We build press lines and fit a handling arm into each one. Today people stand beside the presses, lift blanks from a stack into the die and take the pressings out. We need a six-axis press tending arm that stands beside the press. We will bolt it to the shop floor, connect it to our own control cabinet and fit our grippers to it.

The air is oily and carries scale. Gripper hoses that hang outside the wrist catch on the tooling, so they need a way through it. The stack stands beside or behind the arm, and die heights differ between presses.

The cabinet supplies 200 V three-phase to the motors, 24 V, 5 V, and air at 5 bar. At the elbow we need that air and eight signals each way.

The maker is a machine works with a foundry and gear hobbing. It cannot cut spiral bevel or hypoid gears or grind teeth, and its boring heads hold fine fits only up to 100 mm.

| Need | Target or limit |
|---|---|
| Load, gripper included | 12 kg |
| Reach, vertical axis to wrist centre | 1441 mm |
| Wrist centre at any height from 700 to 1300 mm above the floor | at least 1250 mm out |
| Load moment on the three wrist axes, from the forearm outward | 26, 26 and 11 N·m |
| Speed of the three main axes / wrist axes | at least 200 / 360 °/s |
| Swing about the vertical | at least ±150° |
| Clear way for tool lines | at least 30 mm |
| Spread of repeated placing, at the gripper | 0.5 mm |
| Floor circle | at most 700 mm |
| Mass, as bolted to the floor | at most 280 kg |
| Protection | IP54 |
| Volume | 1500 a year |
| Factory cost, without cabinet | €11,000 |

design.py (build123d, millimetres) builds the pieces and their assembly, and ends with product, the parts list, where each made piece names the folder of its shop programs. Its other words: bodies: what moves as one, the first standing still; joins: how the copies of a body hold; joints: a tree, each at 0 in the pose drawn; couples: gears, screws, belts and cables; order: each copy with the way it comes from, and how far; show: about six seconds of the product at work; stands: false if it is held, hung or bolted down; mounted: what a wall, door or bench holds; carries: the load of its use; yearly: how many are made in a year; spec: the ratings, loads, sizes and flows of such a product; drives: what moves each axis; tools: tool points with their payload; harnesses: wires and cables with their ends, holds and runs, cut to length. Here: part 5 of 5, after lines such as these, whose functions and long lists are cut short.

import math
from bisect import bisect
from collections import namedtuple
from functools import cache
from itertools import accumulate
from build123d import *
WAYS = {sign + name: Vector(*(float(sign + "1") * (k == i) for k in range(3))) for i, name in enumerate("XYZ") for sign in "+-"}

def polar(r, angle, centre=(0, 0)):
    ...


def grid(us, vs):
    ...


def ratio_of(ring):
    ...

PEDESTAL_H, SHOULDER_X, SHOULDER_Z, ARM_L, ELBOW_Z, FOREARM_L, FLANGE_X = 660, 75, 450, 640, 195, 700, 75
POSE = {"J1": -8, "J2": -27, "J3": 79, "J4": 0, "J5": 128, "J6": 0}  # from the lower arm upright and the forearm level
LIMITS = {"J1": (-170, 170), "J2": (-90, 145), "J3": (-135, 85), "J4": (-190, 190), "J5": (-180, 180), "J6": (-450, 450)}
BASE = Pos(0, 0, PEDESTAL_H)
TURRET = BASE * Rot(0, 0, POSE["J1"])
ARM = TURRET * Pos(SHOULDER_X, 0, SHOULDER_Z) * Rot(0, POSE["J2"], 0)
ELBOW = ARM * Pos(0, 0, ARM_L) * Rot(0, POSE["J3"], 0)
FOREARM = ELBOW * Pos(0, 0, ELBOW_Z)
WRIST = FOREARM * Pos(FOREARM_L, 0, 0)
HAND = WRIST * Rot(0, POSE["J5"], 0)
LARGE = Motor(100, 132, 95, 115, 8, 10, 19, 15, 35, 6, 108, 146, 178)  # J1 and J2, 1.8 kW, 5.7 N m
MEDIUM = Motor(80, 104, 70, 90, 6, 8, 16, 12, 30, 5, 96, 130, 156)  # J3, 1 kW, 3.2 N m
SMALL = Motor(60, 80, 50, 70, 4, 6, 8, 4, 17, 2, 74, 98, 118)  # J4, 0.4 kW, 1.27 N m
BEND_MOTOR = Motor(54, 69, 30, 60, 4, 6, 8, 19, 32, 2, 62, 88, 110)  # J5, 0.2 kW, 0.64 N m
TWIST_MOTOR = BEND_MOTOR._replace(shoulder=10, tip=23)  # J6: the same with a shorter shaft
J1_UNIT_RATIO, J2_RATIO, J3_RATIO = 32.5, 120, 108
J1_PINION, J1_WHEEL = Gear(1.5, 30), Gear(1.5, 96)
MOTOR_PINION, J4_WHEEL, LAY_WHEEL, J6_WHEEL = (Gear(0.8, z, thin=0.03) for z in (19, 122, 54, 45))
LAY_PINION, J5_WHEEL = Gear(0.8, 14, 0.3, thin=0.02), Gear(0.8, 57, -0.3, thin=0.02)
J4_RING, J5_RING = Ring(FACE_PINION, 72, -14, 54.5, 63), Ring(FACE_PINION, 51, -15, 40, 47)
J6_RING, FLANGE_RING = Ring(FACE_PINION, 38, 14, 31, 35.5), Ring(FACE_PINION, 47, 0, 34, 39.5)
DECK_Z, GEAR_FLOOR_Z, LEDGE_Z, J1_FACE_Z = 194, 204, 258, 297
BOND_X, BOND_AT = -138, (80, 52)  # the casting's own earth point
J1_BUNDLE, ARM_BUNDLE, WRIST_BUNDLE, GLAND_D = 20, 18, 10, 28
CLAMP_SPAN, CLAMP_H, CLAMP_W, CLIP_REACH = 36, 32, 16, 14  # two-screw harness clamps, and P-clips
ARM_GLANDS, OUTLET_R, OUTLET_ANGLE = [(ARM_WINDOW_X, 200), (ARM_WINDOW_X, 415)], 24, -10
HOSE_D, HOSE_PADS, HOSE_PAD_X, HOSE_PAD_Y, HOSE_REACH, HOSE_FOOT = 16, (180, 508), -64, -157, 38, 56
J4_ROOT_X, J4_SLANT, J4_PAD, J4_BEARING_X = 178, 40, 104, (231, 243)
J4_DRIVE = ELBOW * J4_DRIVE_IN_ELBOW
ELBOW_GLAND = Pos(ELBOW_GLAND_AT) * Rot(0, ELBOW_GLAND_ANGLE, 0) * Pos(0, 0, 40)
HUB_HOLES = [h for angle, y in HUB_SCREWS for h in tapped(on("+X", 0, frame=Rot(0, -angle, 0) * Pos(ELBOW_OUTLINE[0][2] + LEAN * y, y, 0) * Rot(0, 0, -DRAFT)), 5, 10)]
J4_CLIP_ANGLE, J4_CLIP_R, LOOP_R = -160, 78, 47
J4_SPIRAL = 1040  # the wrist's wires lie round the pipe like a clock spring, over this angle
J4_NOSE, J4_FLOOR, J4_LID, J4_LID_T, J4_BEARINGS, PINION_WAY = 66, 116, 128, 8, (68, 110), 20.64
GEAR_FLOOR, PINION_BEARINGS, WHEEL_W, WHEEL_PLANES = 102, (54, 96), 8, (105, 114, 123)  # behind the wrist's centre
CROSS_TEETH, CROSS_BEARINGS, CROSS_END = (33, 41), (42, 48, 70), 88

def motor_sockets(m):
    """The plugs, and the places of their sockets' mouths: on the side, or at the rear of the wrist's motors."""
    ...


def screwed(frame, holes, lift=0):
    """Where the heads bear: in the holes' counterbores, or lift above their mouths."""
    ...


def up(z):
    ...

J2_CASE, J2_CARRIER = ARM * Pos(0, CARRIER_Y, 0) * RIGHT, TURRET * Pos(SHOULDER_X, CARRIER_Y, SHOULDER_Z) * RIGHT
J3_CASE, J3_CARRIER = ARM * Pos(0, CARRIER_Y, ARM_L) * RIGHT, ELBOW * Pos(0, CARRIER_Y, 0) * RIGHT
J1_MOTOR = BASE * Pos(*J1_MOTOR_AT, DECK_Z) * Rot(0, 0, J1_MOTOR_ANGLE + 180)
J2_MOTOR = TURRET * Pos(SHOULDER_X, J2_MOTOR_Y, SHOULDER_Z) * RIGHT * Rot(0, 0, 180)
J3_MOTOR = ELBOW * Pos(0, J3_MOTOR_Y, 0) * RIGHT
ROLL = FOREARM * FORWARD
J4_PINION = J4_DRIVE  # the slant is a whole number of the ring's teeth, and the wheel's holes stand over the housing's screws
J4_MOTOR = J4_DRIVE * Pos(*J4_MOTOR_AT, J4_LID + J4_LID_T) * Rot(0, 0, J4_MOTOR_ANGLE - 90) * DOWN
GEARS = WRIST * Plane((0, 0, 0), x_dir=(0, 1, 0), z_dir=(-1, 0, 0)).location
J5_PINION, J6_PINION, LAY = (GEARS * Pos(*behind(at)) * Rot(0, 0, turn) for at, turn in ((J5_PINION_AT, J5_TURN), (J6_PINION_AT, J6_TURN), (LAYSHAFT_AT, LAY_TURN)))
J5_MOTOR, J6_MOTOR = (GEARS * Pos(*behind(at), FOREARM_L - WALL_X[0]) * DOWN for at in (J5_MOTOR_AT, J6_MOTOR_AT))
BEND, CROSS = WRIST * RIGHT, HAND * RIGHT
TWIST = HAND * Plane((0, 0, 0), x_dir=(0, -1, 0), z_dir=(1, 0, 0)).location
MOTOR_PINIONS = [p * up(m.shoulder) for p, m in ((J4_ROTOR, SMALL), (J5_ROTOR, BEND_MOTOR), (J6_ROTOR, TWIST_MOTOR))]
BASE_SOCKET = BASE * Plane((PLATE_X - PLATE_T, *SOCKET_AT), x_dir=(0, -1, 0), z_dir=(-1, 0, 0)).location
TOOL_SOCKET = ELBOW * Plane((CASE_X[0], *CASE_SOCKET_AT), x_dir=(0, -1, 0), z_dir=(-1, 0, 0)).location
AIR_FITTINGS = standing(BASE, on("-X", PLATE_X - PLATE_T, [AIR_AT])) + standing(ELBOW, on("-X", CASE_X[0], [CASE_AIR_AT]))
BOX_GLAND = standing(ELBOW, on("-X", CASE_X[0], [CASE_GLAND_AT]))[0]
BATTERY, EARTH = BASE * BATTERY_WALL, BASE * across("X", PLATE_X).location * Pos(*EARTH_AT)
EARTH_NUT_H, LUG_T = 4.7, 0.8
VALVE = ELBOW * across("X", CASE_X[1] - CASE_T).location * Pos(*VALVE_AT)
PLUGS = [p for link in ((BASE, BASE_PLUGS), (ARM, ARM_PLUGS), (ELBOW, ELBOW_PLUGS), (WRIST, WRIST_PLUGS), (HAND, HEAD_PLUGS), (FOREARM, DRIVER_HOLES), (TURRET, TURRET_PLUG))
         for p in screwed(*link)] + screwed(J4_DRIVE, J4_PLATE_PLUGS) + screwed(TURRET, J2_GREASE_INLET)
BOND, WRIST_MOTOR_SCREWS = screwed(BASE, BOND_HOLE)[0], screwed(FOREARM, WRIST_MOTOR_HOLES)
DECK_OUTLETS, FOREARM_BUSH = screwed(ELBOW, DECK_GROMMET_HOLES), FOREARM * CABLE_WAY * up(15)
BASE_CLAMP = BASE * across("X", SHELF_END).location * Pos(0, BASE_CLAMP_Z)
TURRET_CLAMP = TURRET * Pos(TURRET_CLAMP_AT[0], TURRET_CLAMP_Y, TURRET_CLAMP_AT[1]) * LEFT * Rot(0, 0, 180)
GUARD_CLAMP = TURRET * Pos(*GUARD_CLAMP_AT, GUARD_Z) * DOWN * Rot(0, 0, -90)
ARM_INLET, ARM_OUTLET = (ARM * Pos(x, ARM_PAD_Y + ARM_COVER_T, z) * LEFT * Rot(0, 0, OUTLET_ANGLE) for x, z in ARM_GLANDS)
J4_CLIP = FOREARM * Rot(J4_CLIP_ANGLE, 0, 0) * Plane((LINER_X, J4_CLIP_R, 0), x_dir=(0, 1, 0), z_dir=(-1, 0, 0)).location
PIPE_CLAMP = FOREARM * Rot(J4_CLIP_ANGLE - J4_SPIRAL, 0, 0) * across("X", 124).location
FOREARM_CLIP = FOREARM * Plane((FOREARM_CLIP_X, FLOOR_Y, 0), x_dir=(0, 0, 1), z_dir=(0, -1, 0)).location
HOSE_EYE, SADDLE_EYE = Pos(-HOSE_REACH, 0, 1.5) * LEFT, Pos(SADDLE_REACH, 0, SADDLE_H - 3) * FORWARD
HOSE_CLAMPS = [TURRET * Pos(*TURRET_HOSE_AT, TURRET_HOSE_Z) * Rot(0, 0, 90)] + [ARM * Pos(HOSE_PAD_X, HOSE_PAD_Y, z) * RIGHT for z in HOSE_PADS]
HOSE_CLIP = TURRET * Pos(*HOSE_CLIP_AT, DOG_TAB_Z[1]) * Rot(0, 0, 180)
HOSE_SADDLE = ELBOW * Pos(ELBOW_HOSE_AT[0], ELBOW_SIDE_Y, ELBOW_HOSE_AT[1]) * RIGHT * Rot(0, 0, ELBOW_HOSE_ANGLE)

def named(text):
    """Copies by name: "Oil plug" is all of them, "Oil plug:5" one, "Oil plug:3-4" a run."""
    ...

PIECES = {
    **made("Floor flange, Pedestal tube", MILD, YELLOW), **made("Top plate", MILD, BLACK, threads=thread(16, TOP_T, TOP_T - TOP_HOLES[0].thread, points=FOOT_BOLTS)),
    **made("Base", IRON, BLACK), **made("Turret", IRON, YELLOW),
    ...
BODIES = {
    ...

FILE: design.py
    "J5 rotor": "J5 motor rotor, Motor pinion:2, Pinion set screw:2",
    "layshaft": "Layshaft, Lay wheel, Layshaft front bearing inner, Layshaft bearing inner, Wheel key:3",
    "J5 pinion": "J5 pinion shaft, J5 wheel, Pinion bearing inner:2, Pinion bearing inner:4, Wheel spacer:2, Wheel key:2",
    "J6 rotor": "J6 motor rotor, Motor pinion:3, Pinion set screw:3",
    "J6 pinion": "J6 pinion shaft, J6 wheel, Pinion bearing inner:3, Bearing collar, J6 wheel key, J6 wheel washer, J6 wheel screw",
    "head": "Wrist head, J5 bearing inner, J5 ring gear, J5 inner screw, Cross bearing outer, J6 rear seal, J6 back ring, J6 nose ring, Nose screw, J6 front seal, J6 bearing outer, "
            "Cross front bearing outer, J5 shim, J5 wear sleeve, Back O-ring, Nose O-ring, J6 shim, Head key, Oil plug:14-15",
    "cross shaft": "Cross shaft, Cross front bearing inner, Cross spacer, Cross bearing inner, Backlash shim, Cross key, J6 ring gear, Cross washer, Cross screw",
    "flange": "Tool flange, J6 bearing inner, Flange key, Flange ring gear, Snap ring, Dowel:3, Tool plate, Tool plate screw, Tool boom, Boom screw"}
PRESSED = {  # into or onto each of these
    "Top plate": "Foot dowel, Foot diamond pin", "Base": "J1 seal", "Turret": "Cable boot, Carrier dowel:1", "Lower arm": "J2 stop pin, J3 stop pin",
    "Connector plate": "Standoff, Earth stud", "J1 reducer input": "J1 centre wheel, J1 centre bearing inner",
    "Elbow housing": "J4 rear seal, Elbow gland, Carrier dowel:2", "Box hood": "Clinch nut", "Motor cover": "Cover limiter", "J4 drive housing": "Dowel:1, Diamond pin:1", "J4 clamp ring": "J4 front seal",
    "J4 ring gear": "J4 sleeve, J4 bearing inner", "J4 pinion shaft": "J4 wheel, Pinion bearing inner:1",
    "J5 pinion shaft": "J5 wheel, Pinion bearing inner:2, Pinion bearing inner:4", "J6 pinion shaft": "Pinion bearing inner:3, Bearing collar",
    "Layshaft": "Lay wheel", "Forearm": "J4 pipe, J4 wear sleeve, Forearm dowel, Layshaft bearing outer, Forearm bush", "Wrist housing": "Dowel:2, Diamond pin:2, Layshaft front bearing outer, J5 seal",
    "J5 ring gear": "Cross front bearing outer, Cross bearing outer", "Cross shaft": "Cross front bearing inner, Cross bearing inner",
    "Wrist head": "J6 rear seal, J5 wear sleeve", "J6 nose ring": "J6 front seal", "Tool flange": "J6 bearing inner, Flange ring gear, Dowel:3"}


def point(frame, *p):
    return list((frame * Pos(*p)).position) if p else list(frame.position)


def heading(frame, way="+Z"):
    return list((frame * Pos(WAYS.get(way) or Vector(way).normalized())).position - frame.position)


def hinge(name, parent, body, frame, way="+Z", **more):
    travel = {"range": [limit - POSE[name] for limit in LIMITS[name]]} if name in LIMITS else {}
    return {"name": name, "type": "hinge", "on": parent, "moves": body, "at": point(frame), "axis": heading(frame, way), **travel, **more}


def geared(follower, driver, ratio, pair, **more):
    return {"follows": follower, "drive": driver, "ratio": ratio, "between": named(pair), **more}


def spur(wheel, pinion):
    return -wheel.teeth / pinion.teeth

JOINTS = [
    hinge("J1", "frame", "turret", BASE * up(J1_FACE_Z)), hinge("J2", "turret", "lower arm", J2_CARRIER, "-Z"), hinge("J3", "lower arm", "elbow", J3_CARRIER, "-Z"),
    hinge("J4", "elbow", "forearm", ROLL * up(J4_BEARING_X[0])), hinge("J5", "forearm", "head", WRIST, "+Y"), hinge("J6", "head", "flange", TWIST),
    *(hinge(body, parent, body, frame, way) for body, parent, frame, way in (
        ("J1 input", "frame", BASE * up(GEAR_FLOOR_Z), "+Z"), ("J1 rotor", "frame", J1_MOTOR, "+Z"), ("J2 rotor", "turret", J2_MOTOR, "-Z"), ("J3 rotor", "elbow", J3_MOTOR, "-Z"),
        ("J4 pinion", "elbow", J4_PINION * up(J4_FLOOR), "+Z"), ("J4 rotor", "elbow", J4_MOTOR, "-Z"), ("J5 pinion", "forearm", J5_PINION * up(GEAR_FLOOR), "+Z"),
        ("layshaft", "forearm", LAY * up(GEAR_FLOOR), "+Z"), ("J5 rotor", "forearm", J5_MOTOR, "-Z"), ("cross shaft", "head", CROSS * up(CROSS_BEARINGS[0]), "+Z"),
        ("J6 pinion", "forearm", J6_PINION * up(GEAR_FLOOR), "+Z"), ("J6 rotor", "forearm", J6_MOTOR, "-Z")))]
COUPLES = [
    geared("J1 input", "J1", -J1_UNIT_RATIO, "J1 reducer input, J1 reducer carrier", unit=True), geared("J1 rotor", "J1 input", spur(J1_WHEEL, J1_PINION), "J1 pinion, J1 centre wheel"),
    geared("J2 rotor", "J2", -J2_RATIO, "J2 reducer input, J2 reducer case", unit=True), geared("J3 rotor", "J3", J3_RATIO, "J3 reducer input, J3 reducer carrier", unit=True),
    geared("J4 pinion", "J4", -ratio_of(J4_RING), "J4 pinion shaft, J4 ring gear"), geared("J4 rotor", "J4 pinion", spur(J4_WHEEL, MOTOR_PINION), "Motor pinion:1, J4 wheel"),
    geared("J5 pinion", "J5", -ratio_of(J5_RING), "J5 pinion shaft, J5 ring gear"), geared("layshaft", "J5 pinion", spur(J5_WHEEL, LAY_PINION), "Layshaft, J5 wheel"),
    geared("J5 rotor", "layshaft", spur(LAY_WHEEL, MOTOR_PINION), "Motor pinion:2, Lay wheel"), geared("cross shaft", "J6", -ratio_of(FLANGE_RING), "Cross shaft, Flange ring gear"),
    geared("J6 pinion", "cross shaft", ratio_of(J6_RING), "J6 pinion shaft, J6 ring gear"),
    geared("J6 rotor", "J6 pinion", spur(J6_WHEEL, MOTOR_PINION), "Motor pinion:3, J6 wheel")]
# Rated and peak torques are those of the motors through their gearing, at 80 to 90%; J3 is held to the rating of its reducer.
DRIVES = [{"joint": joint, "by": named(by), "rated": rated, "peak": peak, "speed": speed, "brake": True, **({"with": "J5"} if joint == "J6" else {})} for joint, by, rated, peak, speed in (
    ("J1", "Main motor stator:1, Main motor rotor:1", 480, 1200, 260), ("J2", "Main motor stator:2, Main motor rotor:2", 560, 1400, 240),
    ("J3", "J3 motor stator, J3 motor rotor", 245, 610, 260), ("J4", "J4 motor stator, J4 motor rotor", 46, 125, 430),
    ("J5", "Wrist motor stator:1, J5 motor rotor", 30, 85, 450), ("J6", "Wrist motor stator:2, J6 motor rotor", 19, 50, 720))]


# ---------------------------------------------------------------- order of assembly
def put(names, frame=None, way="+Z", travel=60):
    return {"put": named(names), **({"from": heading(frame, way), "travel": travel} if frame else {})}


def stack(names, frame, way="+Z", travel=60):
    """One after the other from the same side; " + " joins what goes in together."""
    return [put(name.replace(" + ", ", "), frame, way, travel) for name in names.split(", ")]


def led(names, frame, *moves):
    return {"put": named(names), "path": [list((frame * Pos(m)).position - frame.position) for m in moves]}


def group(name, first, *steps):
    return {"group": name, "steps": [put(first), *steps]}


def races(name, k=1):
    return f"{name} bearing inner:{k} + {name} bearing outer:{k}"


def motor(name, k=1, rotor=None):
    return f"{name} motor stator:{k}, {name} motor brake:{k}, {name} motor encoder:{k}, " + (f"{rotor} motor rotor" if rotor else f"{name} motor rotor:{k}")


def reducer(name, *more):
    return ", ".join(f"{name} reducer {part}" for part in ("case", "carrier", "bearing", "disc", "crankshaft", *more))


def pinion_group(name, k, frame, middle, last, *steps):
    return group(f"{name} shaft", f"{name} pinion shaft", *stack(f"Needle bearing outer:{k}, {middle}, {races('Pinion', k)}, {last}", frame, travel=90), *steps)


def motor_group(name, parts, k, o_ring_name):
    return group(name, parts, *stack(f"{o_ring_name}, Motor pinion:{k}", MOTOR_PINIONS[k - 1]), put(f"Pinion set screw:{k}", MOTOR_PINIONS[k - 1], "-X"))


def plugged(*numbers):
    return [put(f"Oil plug:{k}", PLUGS[k - 1]) for k in numbers]


ORDER = [
    # The hollow reducer's input gear comes loose. It stands on the anvil while wheel and bearing are pressed on, and then slides in between the planets.
    group("J1 centre gear", "J1 reducer input", *stack(f"J1 centre wheel, {races('J1 centre')}", BASE, "-Z", 80)),
    group("J1 gear", reducer("J1"), *stack("J1 O-ring, @J1 centre gear", BASE, "-Z", 80)),
    group("J1 motor", motor("Main"), *stack("Main spigot O-ring:1, J1 pinion, J1 pinion washer, J1 pinion screw", BASE)),
    group("base", "Base", *stack("J1 seal, @J1 gear, J1 case screw, J1 stop pin, J1 stop buffer", BASE, travel=130), *stack("@J1 motor, Main flange screw:1-4", BASE, "-Z", 250),
          put("Stop set screw", BASE, "+X"), *plugged(1, 2, 3)),
    group("cable tube", "Cable tube", put("Tube O-ring", BASE, "-Z", 130)),
    put("Floor flange"), *stack("Pedestal tube, Top plate, Foot dowel, Foot diamond pin, Foot stud, @base", BASE), put("@cable tube", BASE, travel=130),
    *(led(f"Foot {name}:{run}", BASE, (0, 0, 21), (x, 0, 0)) for name in ("washer", "nut") for run, x in (("1-2", -70), ("3-4", 70))),
    group("turret", "Turret", put("J1 dog", TURRET), put("J1 outlet O-ring", TURRET, "-Z"), *stack("Carrier dowel:1, J2 carrier O-ring", TURRET, "-Y", 80), *plugged(18, 21)),
    put("@turret", TURRET), *(led(f"J1 carrier screw:{run}", TURRET, (0, 0, 58), (0, y, 0)) for run, y in (("1-3", -120), ("4-9", 150))),
    *stack("Eye bolt, Conduit clamp:1, Conduit screw:1-2, Conduit clip, Clip screw:2", TURRET),
    *(group(f"{name} gear", reducer(name, "input"), put(f"{name} O-ring", ARM, "-Y")) for name in ("J2", "J3")),
    group("lower arm", "Lower arm", *stack("@J2 gear, J2 case screw, @J3 gear, J3 case screw, J2 stop pin, J3 stop pin, J2 stop buffer, J3 stop buffer", ARM, "+Y"), *stack("Conduit clamp:2-3, Conduit screw:3-6", ARM, "-Y"),
          *plugged(4, 5, 6, 7)),
    group("J2 motor", motor("Main", 2), put("Main spigot O-ring:2", J2_MOTOR)),
    put("@lower arm", ARM, "-Y", 180), *stack("J2 carrier screw, @J2 motor, Main flange screw:5-8", ARM, "+Y", 220),
    group("J4 ring", "J4 ring gear", put("J4 sleeve", ROLL, "-Z"), *stack(races("J4"), ROLL)),
    group("J4 front", "J4 clamp ring", put("J4 front seal", ROLL)),
    pinion_group("J4", 1, J4_PINION, "Bearing sleeve:1", "Wheel spacer:1", put("Wheel key:1", J4_PINION, "+X")),
    group("J4 drive", "J4 drive housing", *stack("@J4 shaft, Retainer washer, Retainer screw, J4 wheel, Dowel:1, Diamond pin:1", J4_DRIVE, travel=90)),
    motor_group("J4 motor", motor("J4"), 1, "J4 spigot O-ring"),
    group("elbow", "Elbow housing", *stack("J4 rear seal, Cable liner, Liner screw", ROLL, "-Z"), *stack("J4 shim:1, @J4 ring, J4 shim:2, J4 clamp O-ring, @J4 front, J4 ring screw", ROLL, travel=110),
          put("Elbow gland", ELBOW * ELBOW_GLAND), *plugged(8, 9), *stack("Carrier dowel:2, J3 carrier O-ring, Conduit saddle, Conduit screw:7-8", ELBOW, "-Y"),
          put("Gripper socket", HOSE_SADDLE * SADDLE_EYE), *(put(f"Blanking screw:{k}", place) for k, place in enumerate(screwed(ELBOW, HUB_HOLES), 1))),
    group("J3 motor", motor("J3"), put("J3 spigot O-ring", J3_MOTOR)),
    *stack("@elbow, J3 washer, J3 carrier screw, @J3 motor, J3 flange screw", ELBOW, "+Y", 200),
    group("back ring", "J6 back ring", put("Back O-ring", TWIST, "-Z"), put("Nose O-ring", TWIST)),
    group("flange", "Tool flange", *stack(f"{races('J6')}, @back ring", TWIST, "-Z", 110), put("Flange key", TWIST, "+X"), *stack("Flange ring gear, Snap ring", TWIST, "-Z", 100), put("Dowel:3", TWIST)),
    group("nose", "J6 nose ring", put("J6 front seal", TWIST)),
    group("head", "Wrist head", *stack("J6 shim, @flange, @nose, Nose screw", TWIST, travel=100), put("J6 rear seal", TWIST, "-Z"), put("J5 wear sleeve", CROSS), *plugged(14, 15)),
    group("cross shaft", "J5 ring gear", *stack(races("Cross"), CROSS), *stack(f"Cross spacer, {races('Cross front', 2)}, {races('Cross front')}, Cross shaft, J5 shim", CROSS, "-Z"),
          put("Backlash shim", CROSS), led("Cross key", CROSS, (6, 0, 0), (0, 0, 20))),
    pinion_group("J5", 2, J5_PINION, f"J5 bearing sleeve, {races('Pinion', 4)}", "Wheel spacer:2, Retaining plate", put("Wheel key:2", J5_PINION, "+X"), put("J5 wheel", J5_PINION)),
    pinion_group("J6", 3, J6_PINION, "Bearing sleeve:2", "Bearing collar", put("J6 wheel key", J6_PINION, "+X")),
    group("layshaft", "Layshaft", put("Wheel key:3", LAY, "+X"), put("Lay wheel", LAY)),
    group("cap", "Wrist cap", put("Cap O-ring", BEND, "-Z")),
    group("wrist", "Wrist housing", *stack(f"{races('J5')}, J5 outer screw", BEND), put("J5 seal", BEND, "-Z"), put("@cross shaft", BEND, travel=85),
          led("Head key", CROSS, (4, 0, 0), (0, 0, -50)), put("@head", BEND, "-Z"), *stack("J5 inner screw, J6 ring gear, Cross washer, Cross screw", BEND, travel=85),
          *stack(f"{races('Layshaft front')}, @J6 shaft, @J5 shaft, Retaining plate screw, @layshaft, J6 wheel, J6 wheel washer, J6 wheel screw, Dowel:2, Diamond pin:2", GEARS, travel=120),
          *stack("@cap, Cap screw", BEND), *plugged(10, 11, 12, 13)),
    motor_group("J5 motor", motor("Wrist", 1, "J5"), 2, "Wrist spigot O-ring:1"), motor_group("J6 motor", motor("Wrist", 2, "J6"), 3, "Wrist spigot O-ring:2"),
    group("forearm", "Forearm", led("J4 pipe", FOREARM, (170, 0, 0), (0, 100, 0)), *stack(f"{races('Layshaft')}, Wrist O-ring", ROLL),
          *stack("J4 wear sleeve, Forearm dowel, Forearm O-ring", ROLL, "-Z", 160)),
    put("@forearm", ROLL, travel=170),
    *(led(names, FOREARM, (40, 0, 0), (0, y, 0)) for names, y in (("Forearm screw", 120), ("Trough screw", -90))), *plugged(16, 17),
    *(led(name, FOREARM, (-40, 0, 0), (0, -100, 0)) for name in ("@J5 motor", "@J6 motor")), *stack("Sealing washer, Small flange screw:5-12, @wrist", ROLL),
    led("Wrist inner screw", FOREARM, (32, 0, 0), (0, 100, 0)), *stack("Battery case, Case screw", BATTERY),
    led("Cable boot", TURRET, (0, 0, 17), (0, 100, 0)), put("Connector gasket", BASE, "-X"),
    # The harness is drawn in here, with every lid off. Its clamps close from the base upward.
    group("panel", "Connector plate", *stack("Standoff, Earth stud, Base socket + Base socket insert, Socket screw, Air fitting:1", BASE, "-X"),
          *stack("Lock nut:1, Encoder board, Board screw:1-4, Earth nut:1, Earth nut:2", BASE, "+X", 140)),
    group("J1 clamp", "Cable bracket", put("Base clamp", BASE, "+X"), put("Clamp screw:1-2", BASE, "-X", 170)),
    led("@J1 clamp", BASE, (0, 0, 16), (-200, 0, 0)), *stack("Cable bracket screw, Earth screw, @panel, Plate screw", BASE, "-X", 200), *stack("Turret clamp, Turret clamp screw", TURRET, "+Y", 150),
    group("guard", "Cable guard", put("Guard clamp", TURRET, "-Z"), put("Clamp screw:3-4", TURRET)), *stack("@guard, Guard screw", TURRET, travel=150),
    group("arm cover", "Arm cover", put("Arm gland, Angle gland", ARM, "+Y")), *stack("@arm cover, Arm cover screw", ARM, "+Y", 20),
    put("Forearm bush", FOREARM_BUSH, travel=120), *stack("Cable clip:2, Clip screw:1, Forearm brace", FOREARM, "-Y", 100),
    led("Wrist outer screw", FOREARM, (-55, 0, 0), (0, -40, 0)), put("Brace screw", FOREARM, "-Y"),
    *stack("Cable clip:1, Spiral clip screw, Pipe clip", ROLL, "-Z", 45), *stack("Rear gasket, Rear cover, Rear cover screw, Pipe O-ring, Pipe bush, Bush screw", ROLL, "-Z", 25),
    *stack("Cover grommet, J4 grommet, Cover gasket", ELBOW, "+Y", 160),
    *stack("J4 drive O-ring, @J4 drive, J4 housing screw, J4 gasket, J4 motor plate, J4 plate screw, Oil plug:19-20, @J4 motor, Small flange screw:1-4", J4_DRIVE, travel=130),
    group("hood", "Box hood", led("Clinch nut:1-4", ELBOW, (0, 0, 5), (120, 0, 0)), led("Clinch nut:5", ELBOW, (0, 0, 5), (-40, 0, 0))),
    group("box", "Box tray", put("Spacer screw", ELBOW, "-Z"), put("Board spacer", ELBOW),
          *stack("Air fitting:2, Box gland, Tool socket + Tool socket insert", ELBOW, "-X"), *stack("Lock nut:2-3, Tool socket screw", ELBOW, "+X"),
          put("Air valve", VALVE, "-Z"), put("Valve screw", VALVE), *stack("Signal board, Board screw:5-8, Box gasket, @hood", ELBOW, travel=100), *stack("Hood screw, Box bracket, Box screw", ELBOW, "-Z")),
    group("J3 cover", "Motor cover", put("Cover limiter", ELBOW, "+Y", 160)),
    *stack("@box, Post screw", ELBOW, travel=220), led("@J3 cover", ELBOW, (0, 36, 0), (-16, 0, 0), (0, 30, 0), (-14, 30, 0), (0, 70, 0)),
    put("Elbow cover screw:1-5", ELBOW, "+Y", 160), led("Elbow cover screw:6", ELBOW, (0, 30, 0), (0, 0, -100)),
    *stack("Cover dowel, Forearm gasket, Gasket spacer, Forearm cover, Forearm cover screw", FOREARM, "-Y"),
    group("tool", "Tool plate", put("Tool boom", HAND, "-Z"), put("Boom screw:1-2", HAND, "+Y"), put("Boom screw:3-4", HAND, "-Y"), put("Boom screw:5-7", HAND, "-Z")),
    *stack("@tool, Tool plate screw", TWIST, travel=20)]

# ---------------------------------------------------------------- wiring; the amplifiers and the stop circuit stand in the cabinet, which is left out
# 200 V three-phase from the cabinet's six amplifiers: J1 and J2 7 A (21 A peak), J3 4.5 A (13 A), J4 2.6 A (8 A), J5 and J6 1.5 A (4.5 A).
# The moving harness is of loose fine-stranded wires, greased in sleeves, which bear twist as no jacketed power cable does; each motor's phases are laid up together.
# The runs in the base let the connector plate come 120 mm out, with the J1 clamp left in place. Sealant fills the gaps between the wires in the boot's neck.
# 24 V from the cabinet's brake outputs, 0.7 A at most a brake, in the motor's power plug; the stop circuit cuts the amplifiers and drops the brakes.
# The brake wires are AWG20, which the base socket's 25-pole modules take; J3's plug has the 13 A contacts of its series, for AWG16 and AWG20.
# 5 V 0.6 A from the cabinet, and 6 V from the fused battery: over the encoder board and one screened cable to each encoder.
# Each screen's drain wire has a pin at both ends; the board earths them all on the connector plate, through its standoffs.
# 24 V 0.7 A, eight inputs and eight outputs: over the fused signal board to the tool socket. The first output also works the air valve.
# Air, 5 bar: one hose from the base, where it passes beside the clamp to twist over a longer way, to the box, and on to the valve, whose outlet for the gripper stands in the front wall.
# Protective earth: from one welded splice to the base casting, to the connector plate, and to the frame of each motor, and so to the link that carries it.
# 24 V 0.2 A and two inputs for the gripper's blank sensors: the cable in the outer conduit, to the socket that the gripper is plugged into.
MOTOR_WIRES = {1: ("AWG16", "AWG20", 7), 2: ("AWG16", "AWG20", 7), 3: ("AWG16", "AWG20", 4.5),  # phases and earth, brake, amps
               4: ("0.75 mm2", "AWG20", 2.6), 5: ("0.75 mm2", "AWG20", 1.5), 6: ("0.75 mm2", "AWG20", 1.5)}
MOTORS = {1: ("Main motor stator-1", LARGE, J1_MOTOR), 2: ("Main motor stator-2", LARGE, J2_MOTOR), 3: ("J3 motor stator-1", MEDIUM, J3_MOTOR),
          4: ("J4 motor stator-1", SMALL, J4_MOTOR), 5: ("Wrist motor encoder-1", BEND_MOTOR, J5_MOTOR), 6: ("Wrist motor encoder-2", TWIST_MOTOR, J6_MOTOR)}
INLET_PINS = {"phases": 1, "brakes": 19, "trunk": 31, "tool": 46, "gripper": 64, "earth": 69}  # the first of each kind
TRUNK_NETS = ["+5V", "0V", *(f"SD{axis}{line}" for axis in MOTORS for line in "PN"), "SCREEN"]
TOOL_SIGNALS = [f"{kind}{k}" for k in range(1, 9) for kind in ("RI", "RO")]
CORE_COLOURS = ("white brown green yellow grey pink blue red black violet grey-pink red-blue white-green brown-green white-yellow yellow-brown white-grey grey-brown").split()


def encoder_nets(axis):
    return ["+5V", "0V", f"SD{axis}P", f"SD{axis}N", "+6V", "SCREEN"]


def cable(kind, d, start, end, nets, amps, first=1):
    cores = [[net, str(first + k), str(k + 1), CORE_COLOURS[k], amps[min(k, len(amps) - 1)]] for k, net in enumerate(nets)]
    return {"kind": f"{len(nets)}x{kind}", "d": d, "from": start, "to": end, "cores": cores}


def motor_wires(axis):
    (size, brake, amps), plug = MOTOR_WIRES[axis], f"power {axis}"
    phase_pin, brake_pin = INLET_PINS["phases"] + 3 * (axis - 1), INLET_PINS["brakes"] + 2 * (axis - 1)
    return [*([f"{net}{axis}", f"inlet.{phase_pin + k}", f"{plug}.{k + 1}", f"{size} PTFE 600 V {colour}", amps] for k, (net, colour) in enumerate(zip("UVW", ("red", "white", "black")))),
            ["PE", "earths.1", f"{plug}.4", f"{size} PTFE 600 V green-yellow"],
            *([f"BK{axis}{net}", f"inlet.{brake_pin + k}", f"{plug}.{k + 5}", f"{brake} PTFE 600 V {colour}", round(amps / 10, 1)] for k, (net, colour) in enumerate(zip("PN", ("brown", "blue"))))]


def encoder_cable(axis, start, first=1):
    return cable("0.08 screened twisted-pair robot cable", 4.3, start, f"encoder {axis}", encoder_nets(axis), (0.1, 0.1, 0.02), first)


def end_at(copy, by, frame, at=(0, 0, 0), out="+Z", **more):
    return {"on": copy, "by": by, "at": point(frame, *at), "out": heading(frame, out), **more}


def motor_ends(axes, kinds=("power", "encoder"), **more):
    ends = {}
    for axis, kind in grid(axes, kinds):
        copy, m, frame = MOTORS[axis]
        plug, mouth = motor_sockets(m)[kind == "encoder"]
        ends[f"{kind} {axis}"] = end_at(copy, plug, frame * mouth, row=heading(frame * mouth, "+X"), keyed=f"marked J{axis}", **more)
    return ends


def hold(copy, frame, at=(0, 0, 0), along="+Z", **more):
    return {"by": copy, "at": point(frame, *at), "along": heading(frame, along), **more}


def run(start, length, end, frame=None, *points, **more):
    return {"via": [start, length, *(point(frame, *p) for p in points), end], **more}


def round_pipe(x, r, angle):
    return (x, *polar(r, angle))


CLIP_EYE, CLAMP_EYE = (0, 0, WRIST_BUNDLE / 2 + 1.6), (0, 0, CLAMP_H / 2)
ARM_HARNESS = {
    "name": "Arm", "after": "Connector gasket-1",
    "ends": {"inlet": end_at("Base socket-1", f"heavy-duty {INLET_PINS['earth']}", BASE_SOCKET, (0, 0, -8), "-Z", drawn="Base socket insert-1", amps=10, after="Socket screw-4", fitted_in_place=True),
             "trunk": {"board": "Encoder board-1", "ref": "J1", "after": "Board screw-4"}, "encoders": {"board": "Encoder board-1", "ref": "J2", "after": "Board screw-4"},
             "signals": {"board": "Signal board-1", "ref": "J1", "fitted_in_place": True, "after": "Board screw-8"},
             "air in": end_at("Air fitting-1", "fitting", AIR_FITTINGS[0], (0, 0, -14), "-Z", after="Lock nut-1"),
             "air out": end_at("Air fitting-2", "fitting", AIR_FITTINGS[1], (0, 0, 26), after="Post screw-2"),
             "gripper": end_at("Conduit saddle-1", "M12 4", HOSE_SADDLE * SADDLE_EYE, (0, 0, -15), "-Z", drawn="Gripper socket-1", fitted_in_place=True),
             "earths": {"by": "splice", "at": point(BASE, -105, 48, 116), "along": heading(BASE, "+X")},
             "earth": end_at("Earth stud-1", "ring M5", EARTH, (2.5, 0, EARTH_NUT_H + LUG_T / 2), "+X", row=heading(EARTH), after="Earth nut-1"),
             "bond": end_at("Earth screw-1", "ring M5", BASE, (BOND_X, BOND_AT[0], BOND_AT[1] + 2.5), row=heading(BOND), after="Earth screw-1"),
             **motor_ends([1], ["power"]), **motor_ends((2, 3, 5, 6), fitted_in_place=True), **motor_ends([4], after="Small flange screw-4", fitted_in_place=True)},
    "holds": {"base": hold("Base clamp-1", BASE_CLAMP, CLAMP_EYE, "+Y"), "turret": hold("Cable boot-1", TURRET_CLAMP, CLAMP_EYE, "+Y"), "guard": hold("Guard clamp-1", GUARD_CLAMP, CLAMP_EYE, "+Y"),
              "arm in": hold("Arm gland-1", ARM_INLET, along="-Z"), "arm out": hold("Angle gland-1", ARM_OUTLET, (OUTLET_R + 6, 0, OUTLET_R + 5), "+X"),
              "elbow": hold("Elbow gland-1", ELBOW * ELBOW_GLAND, (0, 0, -6), "-Z"), "box": hold("Box gland-1", BOX_GLAND, (0, 0, 7), "-Z"),
              "deck": hold("Cover grommet-1", DECK_OUTLETS[0]), "J4 deck": hold("J4 grommet-1", DECK_OUTLETS[1]), "bush": hold("Forearm bush-1", FOREARM_BUSH, (0, 0, 6)),
              "barrel": hold("Cable clip-1", J4_CLIP, CLIP_EYE, "-Y"), "forearm": hold("Cable clip-2", FOREARM_CLIP, CLIP_EYE, "-Y"),
              "pipe": hold("Pipe clip-1", PIPE_CLAMP, (LOOP_R, 0, 0), "-Y"), "conduit 0": hold("Conduit clip-1", HOSE_CLIP, (0, 0, HOSE_D / 2 + 1.6), "+Y"),
              **{f"conduit {k}": hold(f"Conduit clamp-{k}", place * HOSE_EYE) for k, place in enumerate(HOSE_CLAMPS, 1)}},
    "runs": [
        run("inlet", 60, "earths"), run("earths", 335, "base", BASE, (-30, 72, 102), (38, 72, 72), (44, 48, 22), (18, 18, 8), cover="ties"),
        run("encoders", 335, "base", BASE, (-75, -60, 125), (-48, -62, 85), (-55, -45, 25), (-25, -15, 8), cover="ties"),
        run("air in", 610, "turret", BASE, (-100, -75, 120), (-72, -85, 50), (-36, -48, 55), (-12, -36, 105), (0, -14, 175), (0, -14, 320)),
        run("inlet", 195, "trunk", BASE, (-92, -5, 122)), run("earths", 150, "earth", BASE, (-80, 70, 100), (-120, 95, 80)), run("earths", 180, "bond", BASE, (-85, 72, 116), (-125, 80, 110)),
        run("earths", 300, "power 1", BASE, (-45, 75, 140), (15, 105, 135), (35, 80, 105), cover="sleeve"),
        run("base", 392, "turret", BASE, (0, 0, 130), (0, 0, 200), (0, 0, 330), cover="sleeve"),
        run("turret", 160, "power 2", TURRET, (-35, 28, 500), (-70, 50, 512), cover="sleeve"), run("turret", 205, "encoder 2", TURRET, (-45, 40, 485), (-75, 62, 445), (-55, 76, 410)),
        run("turret", 125, "guard", cover="sleeve"),
        run("guard", 520, "arm in", TURRET, (135, 70, 535), (115, 145, 570), (25, 130, 600), (-40, 20, 613), cover="sleeve"),
        run("arm in", 336, "arm out", ARM, (-30, -125, 270), (-40, -125, 365), (-34, -78, 415), cover="ties"),
        run("arm out", 530, "elbow", ARM, (75, -35, 420), (80, -15, 335), (0, -5, 320), (-55, -10, 380), (-68, -20, 445), cover="sleeve"),
        run("elbow", 95, "power 3", ELBOW, (88, 8, -22)), run("elbow", 115, "encoder 3", ELBOW, (88, 8, -6)),
        run("elbow", 135, "J4 deck", ELBOW, (108, -36, -5), (140, -30, 6)), run("J4 deck", 48, "power 4", cover="sleeve"), run("J4 deck", 225, "encoder 4", ELBOW, (148, 30, -8), (145, 48, -45), (170, 55, -75), (195, 45, -50)),
        run("elbow", 145, "deck", ELBOW, (88, -38, 5), (85, -24, 42)),
        run("deck", 400, "box", ELBOW, (40, 75, 72), (-80, 110, 72), (-175, 116, 102), cover="sleeve"), run("deck", 420, "air out", ELBOW, (40, 75, 72), (-80, 110, 74), (-180, 116, 104)),
        run("box", 130, "signals", ELBOW, (-75, 104, 165)),
        run("elbow", 260, "barrel", ELBOW, (104, -30, 10), (133, -22, 70), (138, -30, 120), cover="ties"),
        run("barrel", 1085, "pipe", FOREARM, *(round_pipe(138 - 14 * f, LOOP_R + (J4_CLIP_R - LOOP_R) * (1 - f) ** 1.5, J4_CLIP_ANGLE - J4_SPIRAL * f) for f in (k / 18 for k in range(1, 18))),
            cover="sleeve"),
        run("pipe", 178, "bush", FOREARM, (136, -36, 2), (165, -33, 8), (230, -34, 0), cover="ties"), run("bush", 80, "forearm"),
        *(run("forearm", 108, f"{kind} {axis}") for kind in ("power", "encoder") for axis in (5, 6)),
        run("turret", 320, "conduit 0", TURRET, (-45, 25, 490), (-95, 30, 450), (-115, 30, 375), cover="conduit 12"), run("conduit 0", 190, "conduit 1", cover="conduit 12"),
        run("conduit 1", 500, "conduit 2", ARM, (-34, -170, -116), (-12, -200, -70), (-58, -190, 17), (-104, -175, 111), cover="conduit 12"),
        run("conduit 2", 328, "conduit 3", cover="conduit 12"),
        run("conduit 3", 420, "gripper", ARM, (-76, -190, 626), (-15, -190, 622), (26, -170, 578), cover="conduit 12")],
    "wires": [*(["PE", end, "earths.1", "2.5 mm2 green-yellow"] for end in (f"inlet.{INLET_PINS['earth']}", "earth.1", "bond.1")), *(wire for axis in MOTORS for wire in motor_wires(axis)),
              *([net, f"inlet.{INLET_PINS['tool'] + k}", f"signals.{k + 1}", f"AWG24 PTFE {CORE_COLOURS[k]}", 0.7 if k < 2 else 0.05] for k, net in enumerate(["+24V", "GND", *TOOL_SIGNALS]))],
    "cables": [
        *(encoder_cable(axis, "encoders", 6 * axis - 11) for axis in range(2, 7)),
        cable("0.14 screened twisted-pair cable", 6.9, "inlet", "trunk", TRUNK_NETS, (0.6, 0.6, 0.02), INLET_PINS["trunk"]),
        cable("0.14 robot cable", 4, "inlet", "gripper", ["+24V", "GND", "BLANK1", "BLANK2"], (0.2, 0.2, 0.02), INLET_PINS["gripper"]),
        {"kind": "black PU hose 6x4", "d": 6, "from": "air in", "to": "air out"}]}
HARNESSES = [
    ARM_HARNESS,
    {"name": "J1 encoder", "after": "Connector gasket-1", "ends": {"board": {"board": "Encoder board-1", "ref": "J3", "after": "Board screw-4"}, **motor_ends([1], ["encoder"])},
     "runs": [run("board", 290, "encoder 1", BASE, (-100, -70, 70), (-112, -35, 115), (-100, 15, 135), (-70, 14, 104))], "cables": [encoder_cable(1, "board")]},
    {"name": "Battery", "after": "Connector gasket-1", "runs": [run("pack", 260, "board", BASE, (-85, 50, 50), (-70, 0, 42), (-95, -40, 42))],
     "ends": {"pack": end_at("Battery case-1", "lead", BATTERY, (-14, -22, -20), "-Z", row=heading(BATTERY, "+X")), "board": {"board": "Encoder board-1", "ref": "J4", "after": "Board screw-4"}},
     "wires": [["BAT", "pack.1", "board.1", "AWG24 red", 0.01], ["0V", "pack.2", "board.2", "AWG24 black", 0.01]]},
    {"name": "Valve", "after": "Board screw-5", "runs": [run("supply", 178, "port", ELBOW, (-30, 98, 163)), run("coil", 150, "board", ELBOW, (10, 85, 160))],
     "ends": {"supply": end_at("Air fitting-2", "fitting", AIR_FITTINGS[1], (0, 0, -14), "-Z"), "port": end_at("Air valve-1", "fitting", VALVE, (0, 0, -36), "-Z"),
              "coil": end_at("Air valve-1", "lead", VALVE, (-22, 0, -23), "-Z", row=heading(VALVE, "+X")), "board": {"board": "Signal board-1", "ref": "J3"}},
     "wires": [["RO1", "board.1", "coil.1", "AWG24 red", 0.05], ["GND", "board.2", "coil.2", "AWG24 black", 0.05]],
     "cables": [{"kind": "black PU hose 6x4", "d": 6, "from": "supply", "to": "port"}]},
    {"name": "Tool socket", "after": "Board screw-5", "runs": [run("board", 110, "socket", ELBOW, (-70, 63, 158))],
     "ends": {"board": {"board": "Signal board-1", "ref": "J2", "keyed": "black housing"},
              "socket": end_at("Tool socket-1", "heavy-duty 24", TOOL_SOCKET, out="-Z", drawn="Tool socket insert-1", amps=5)},
     "cables": [cable("0.14 cable", 6.6, "board", "socket", ["+24F", "GND", *TOOL_SIGNALS], (0.7, 0.7, 0.05))]}]

product = {
    "name": "Six-axis press tending arm", "yearly": 1500, "pieces": PIECES, "bodies": {body: named(copies) for body, copies in BODIES.items()},
    "joins": [["Pedestal tube-1", plate, "weld"] for plate in named("Floor flange, Top plate")]
             + [[gasket, "Box tray-1", "glue"] for gasket in named("Box gasket")]  # self-adhesive
             + [[f"J{axis} stop buffer-1", f"J{axis} stop pin-1", "press"] for axis in (1, 2, 3)]
             + [["J1 dog-1", "Turret-1", "glue"]]  # it hangs on its head, in retaining compound
             + [["Pipe clip-1", "J4 pipe-1", "clamp"], ["Conduit saddle-1", "Gripper socket-1", "clamp"]]
             + [[copy, f"{seat}-1", "press"] for seat, copies in PRESSED.items() for copy in named(copies)],
    "joints": JOINTS, "couples": COUPLES, "drives": DRIVES, "order": ORDER, "harnesses": HARNESSES,
    "tools": [{"on": "Tool flange-1", "at": point(HAND, FLANGE_X, 0, 0), "payload_kg": 12}],
    "show": [
        {"move": {"J1": -95, "J2": 45, "J3": -65, "J5": -70}, "seconds": 1.4},
        {"move": {"J2": 67, "J3": -59, "J5": -98, "J6": -90}, "seconds": 0.7},
        {"move": {"J1": -40, "J2": 25, "J3": -70, "J4": 45, "J5": -75, "J6": 0}, "seconds": 1},
        {"move": {"J1": 8, "J2": 65, "J3": -87, "J4": 0, "J5": -68, "J6": 90}, "seconds": 1.1},
        {"move": {"J1": 80, "J2": 20, "J3": -65, "J4": -90, "J5": -100, "J6": 0}, "seconds": 1.2},
        {"move": dict.fromkeys(POSE, 0), "seconds": 1.2}],
    "stands": False, "mounted": ["Floor flange-1"],
    "carries": [{"on": ["Tool flange-1"], "newtons": 118}],
    "spec": {"grams": 250000,
             "volts": 200, "watts": 1000, "ip": 54,
             "flows": [{"of": "air", "bar": 5, "in": point(AIR_FITTINGS[0], 0, 0, 22), "out": point(VALVE, 0, 0, 8), "bore": 4}],
             "loads": [{"joint": joint, "newton_metres": moment} for joint, moment in (("J4", 26), ("J5", 26), ("J6", 11))]}}
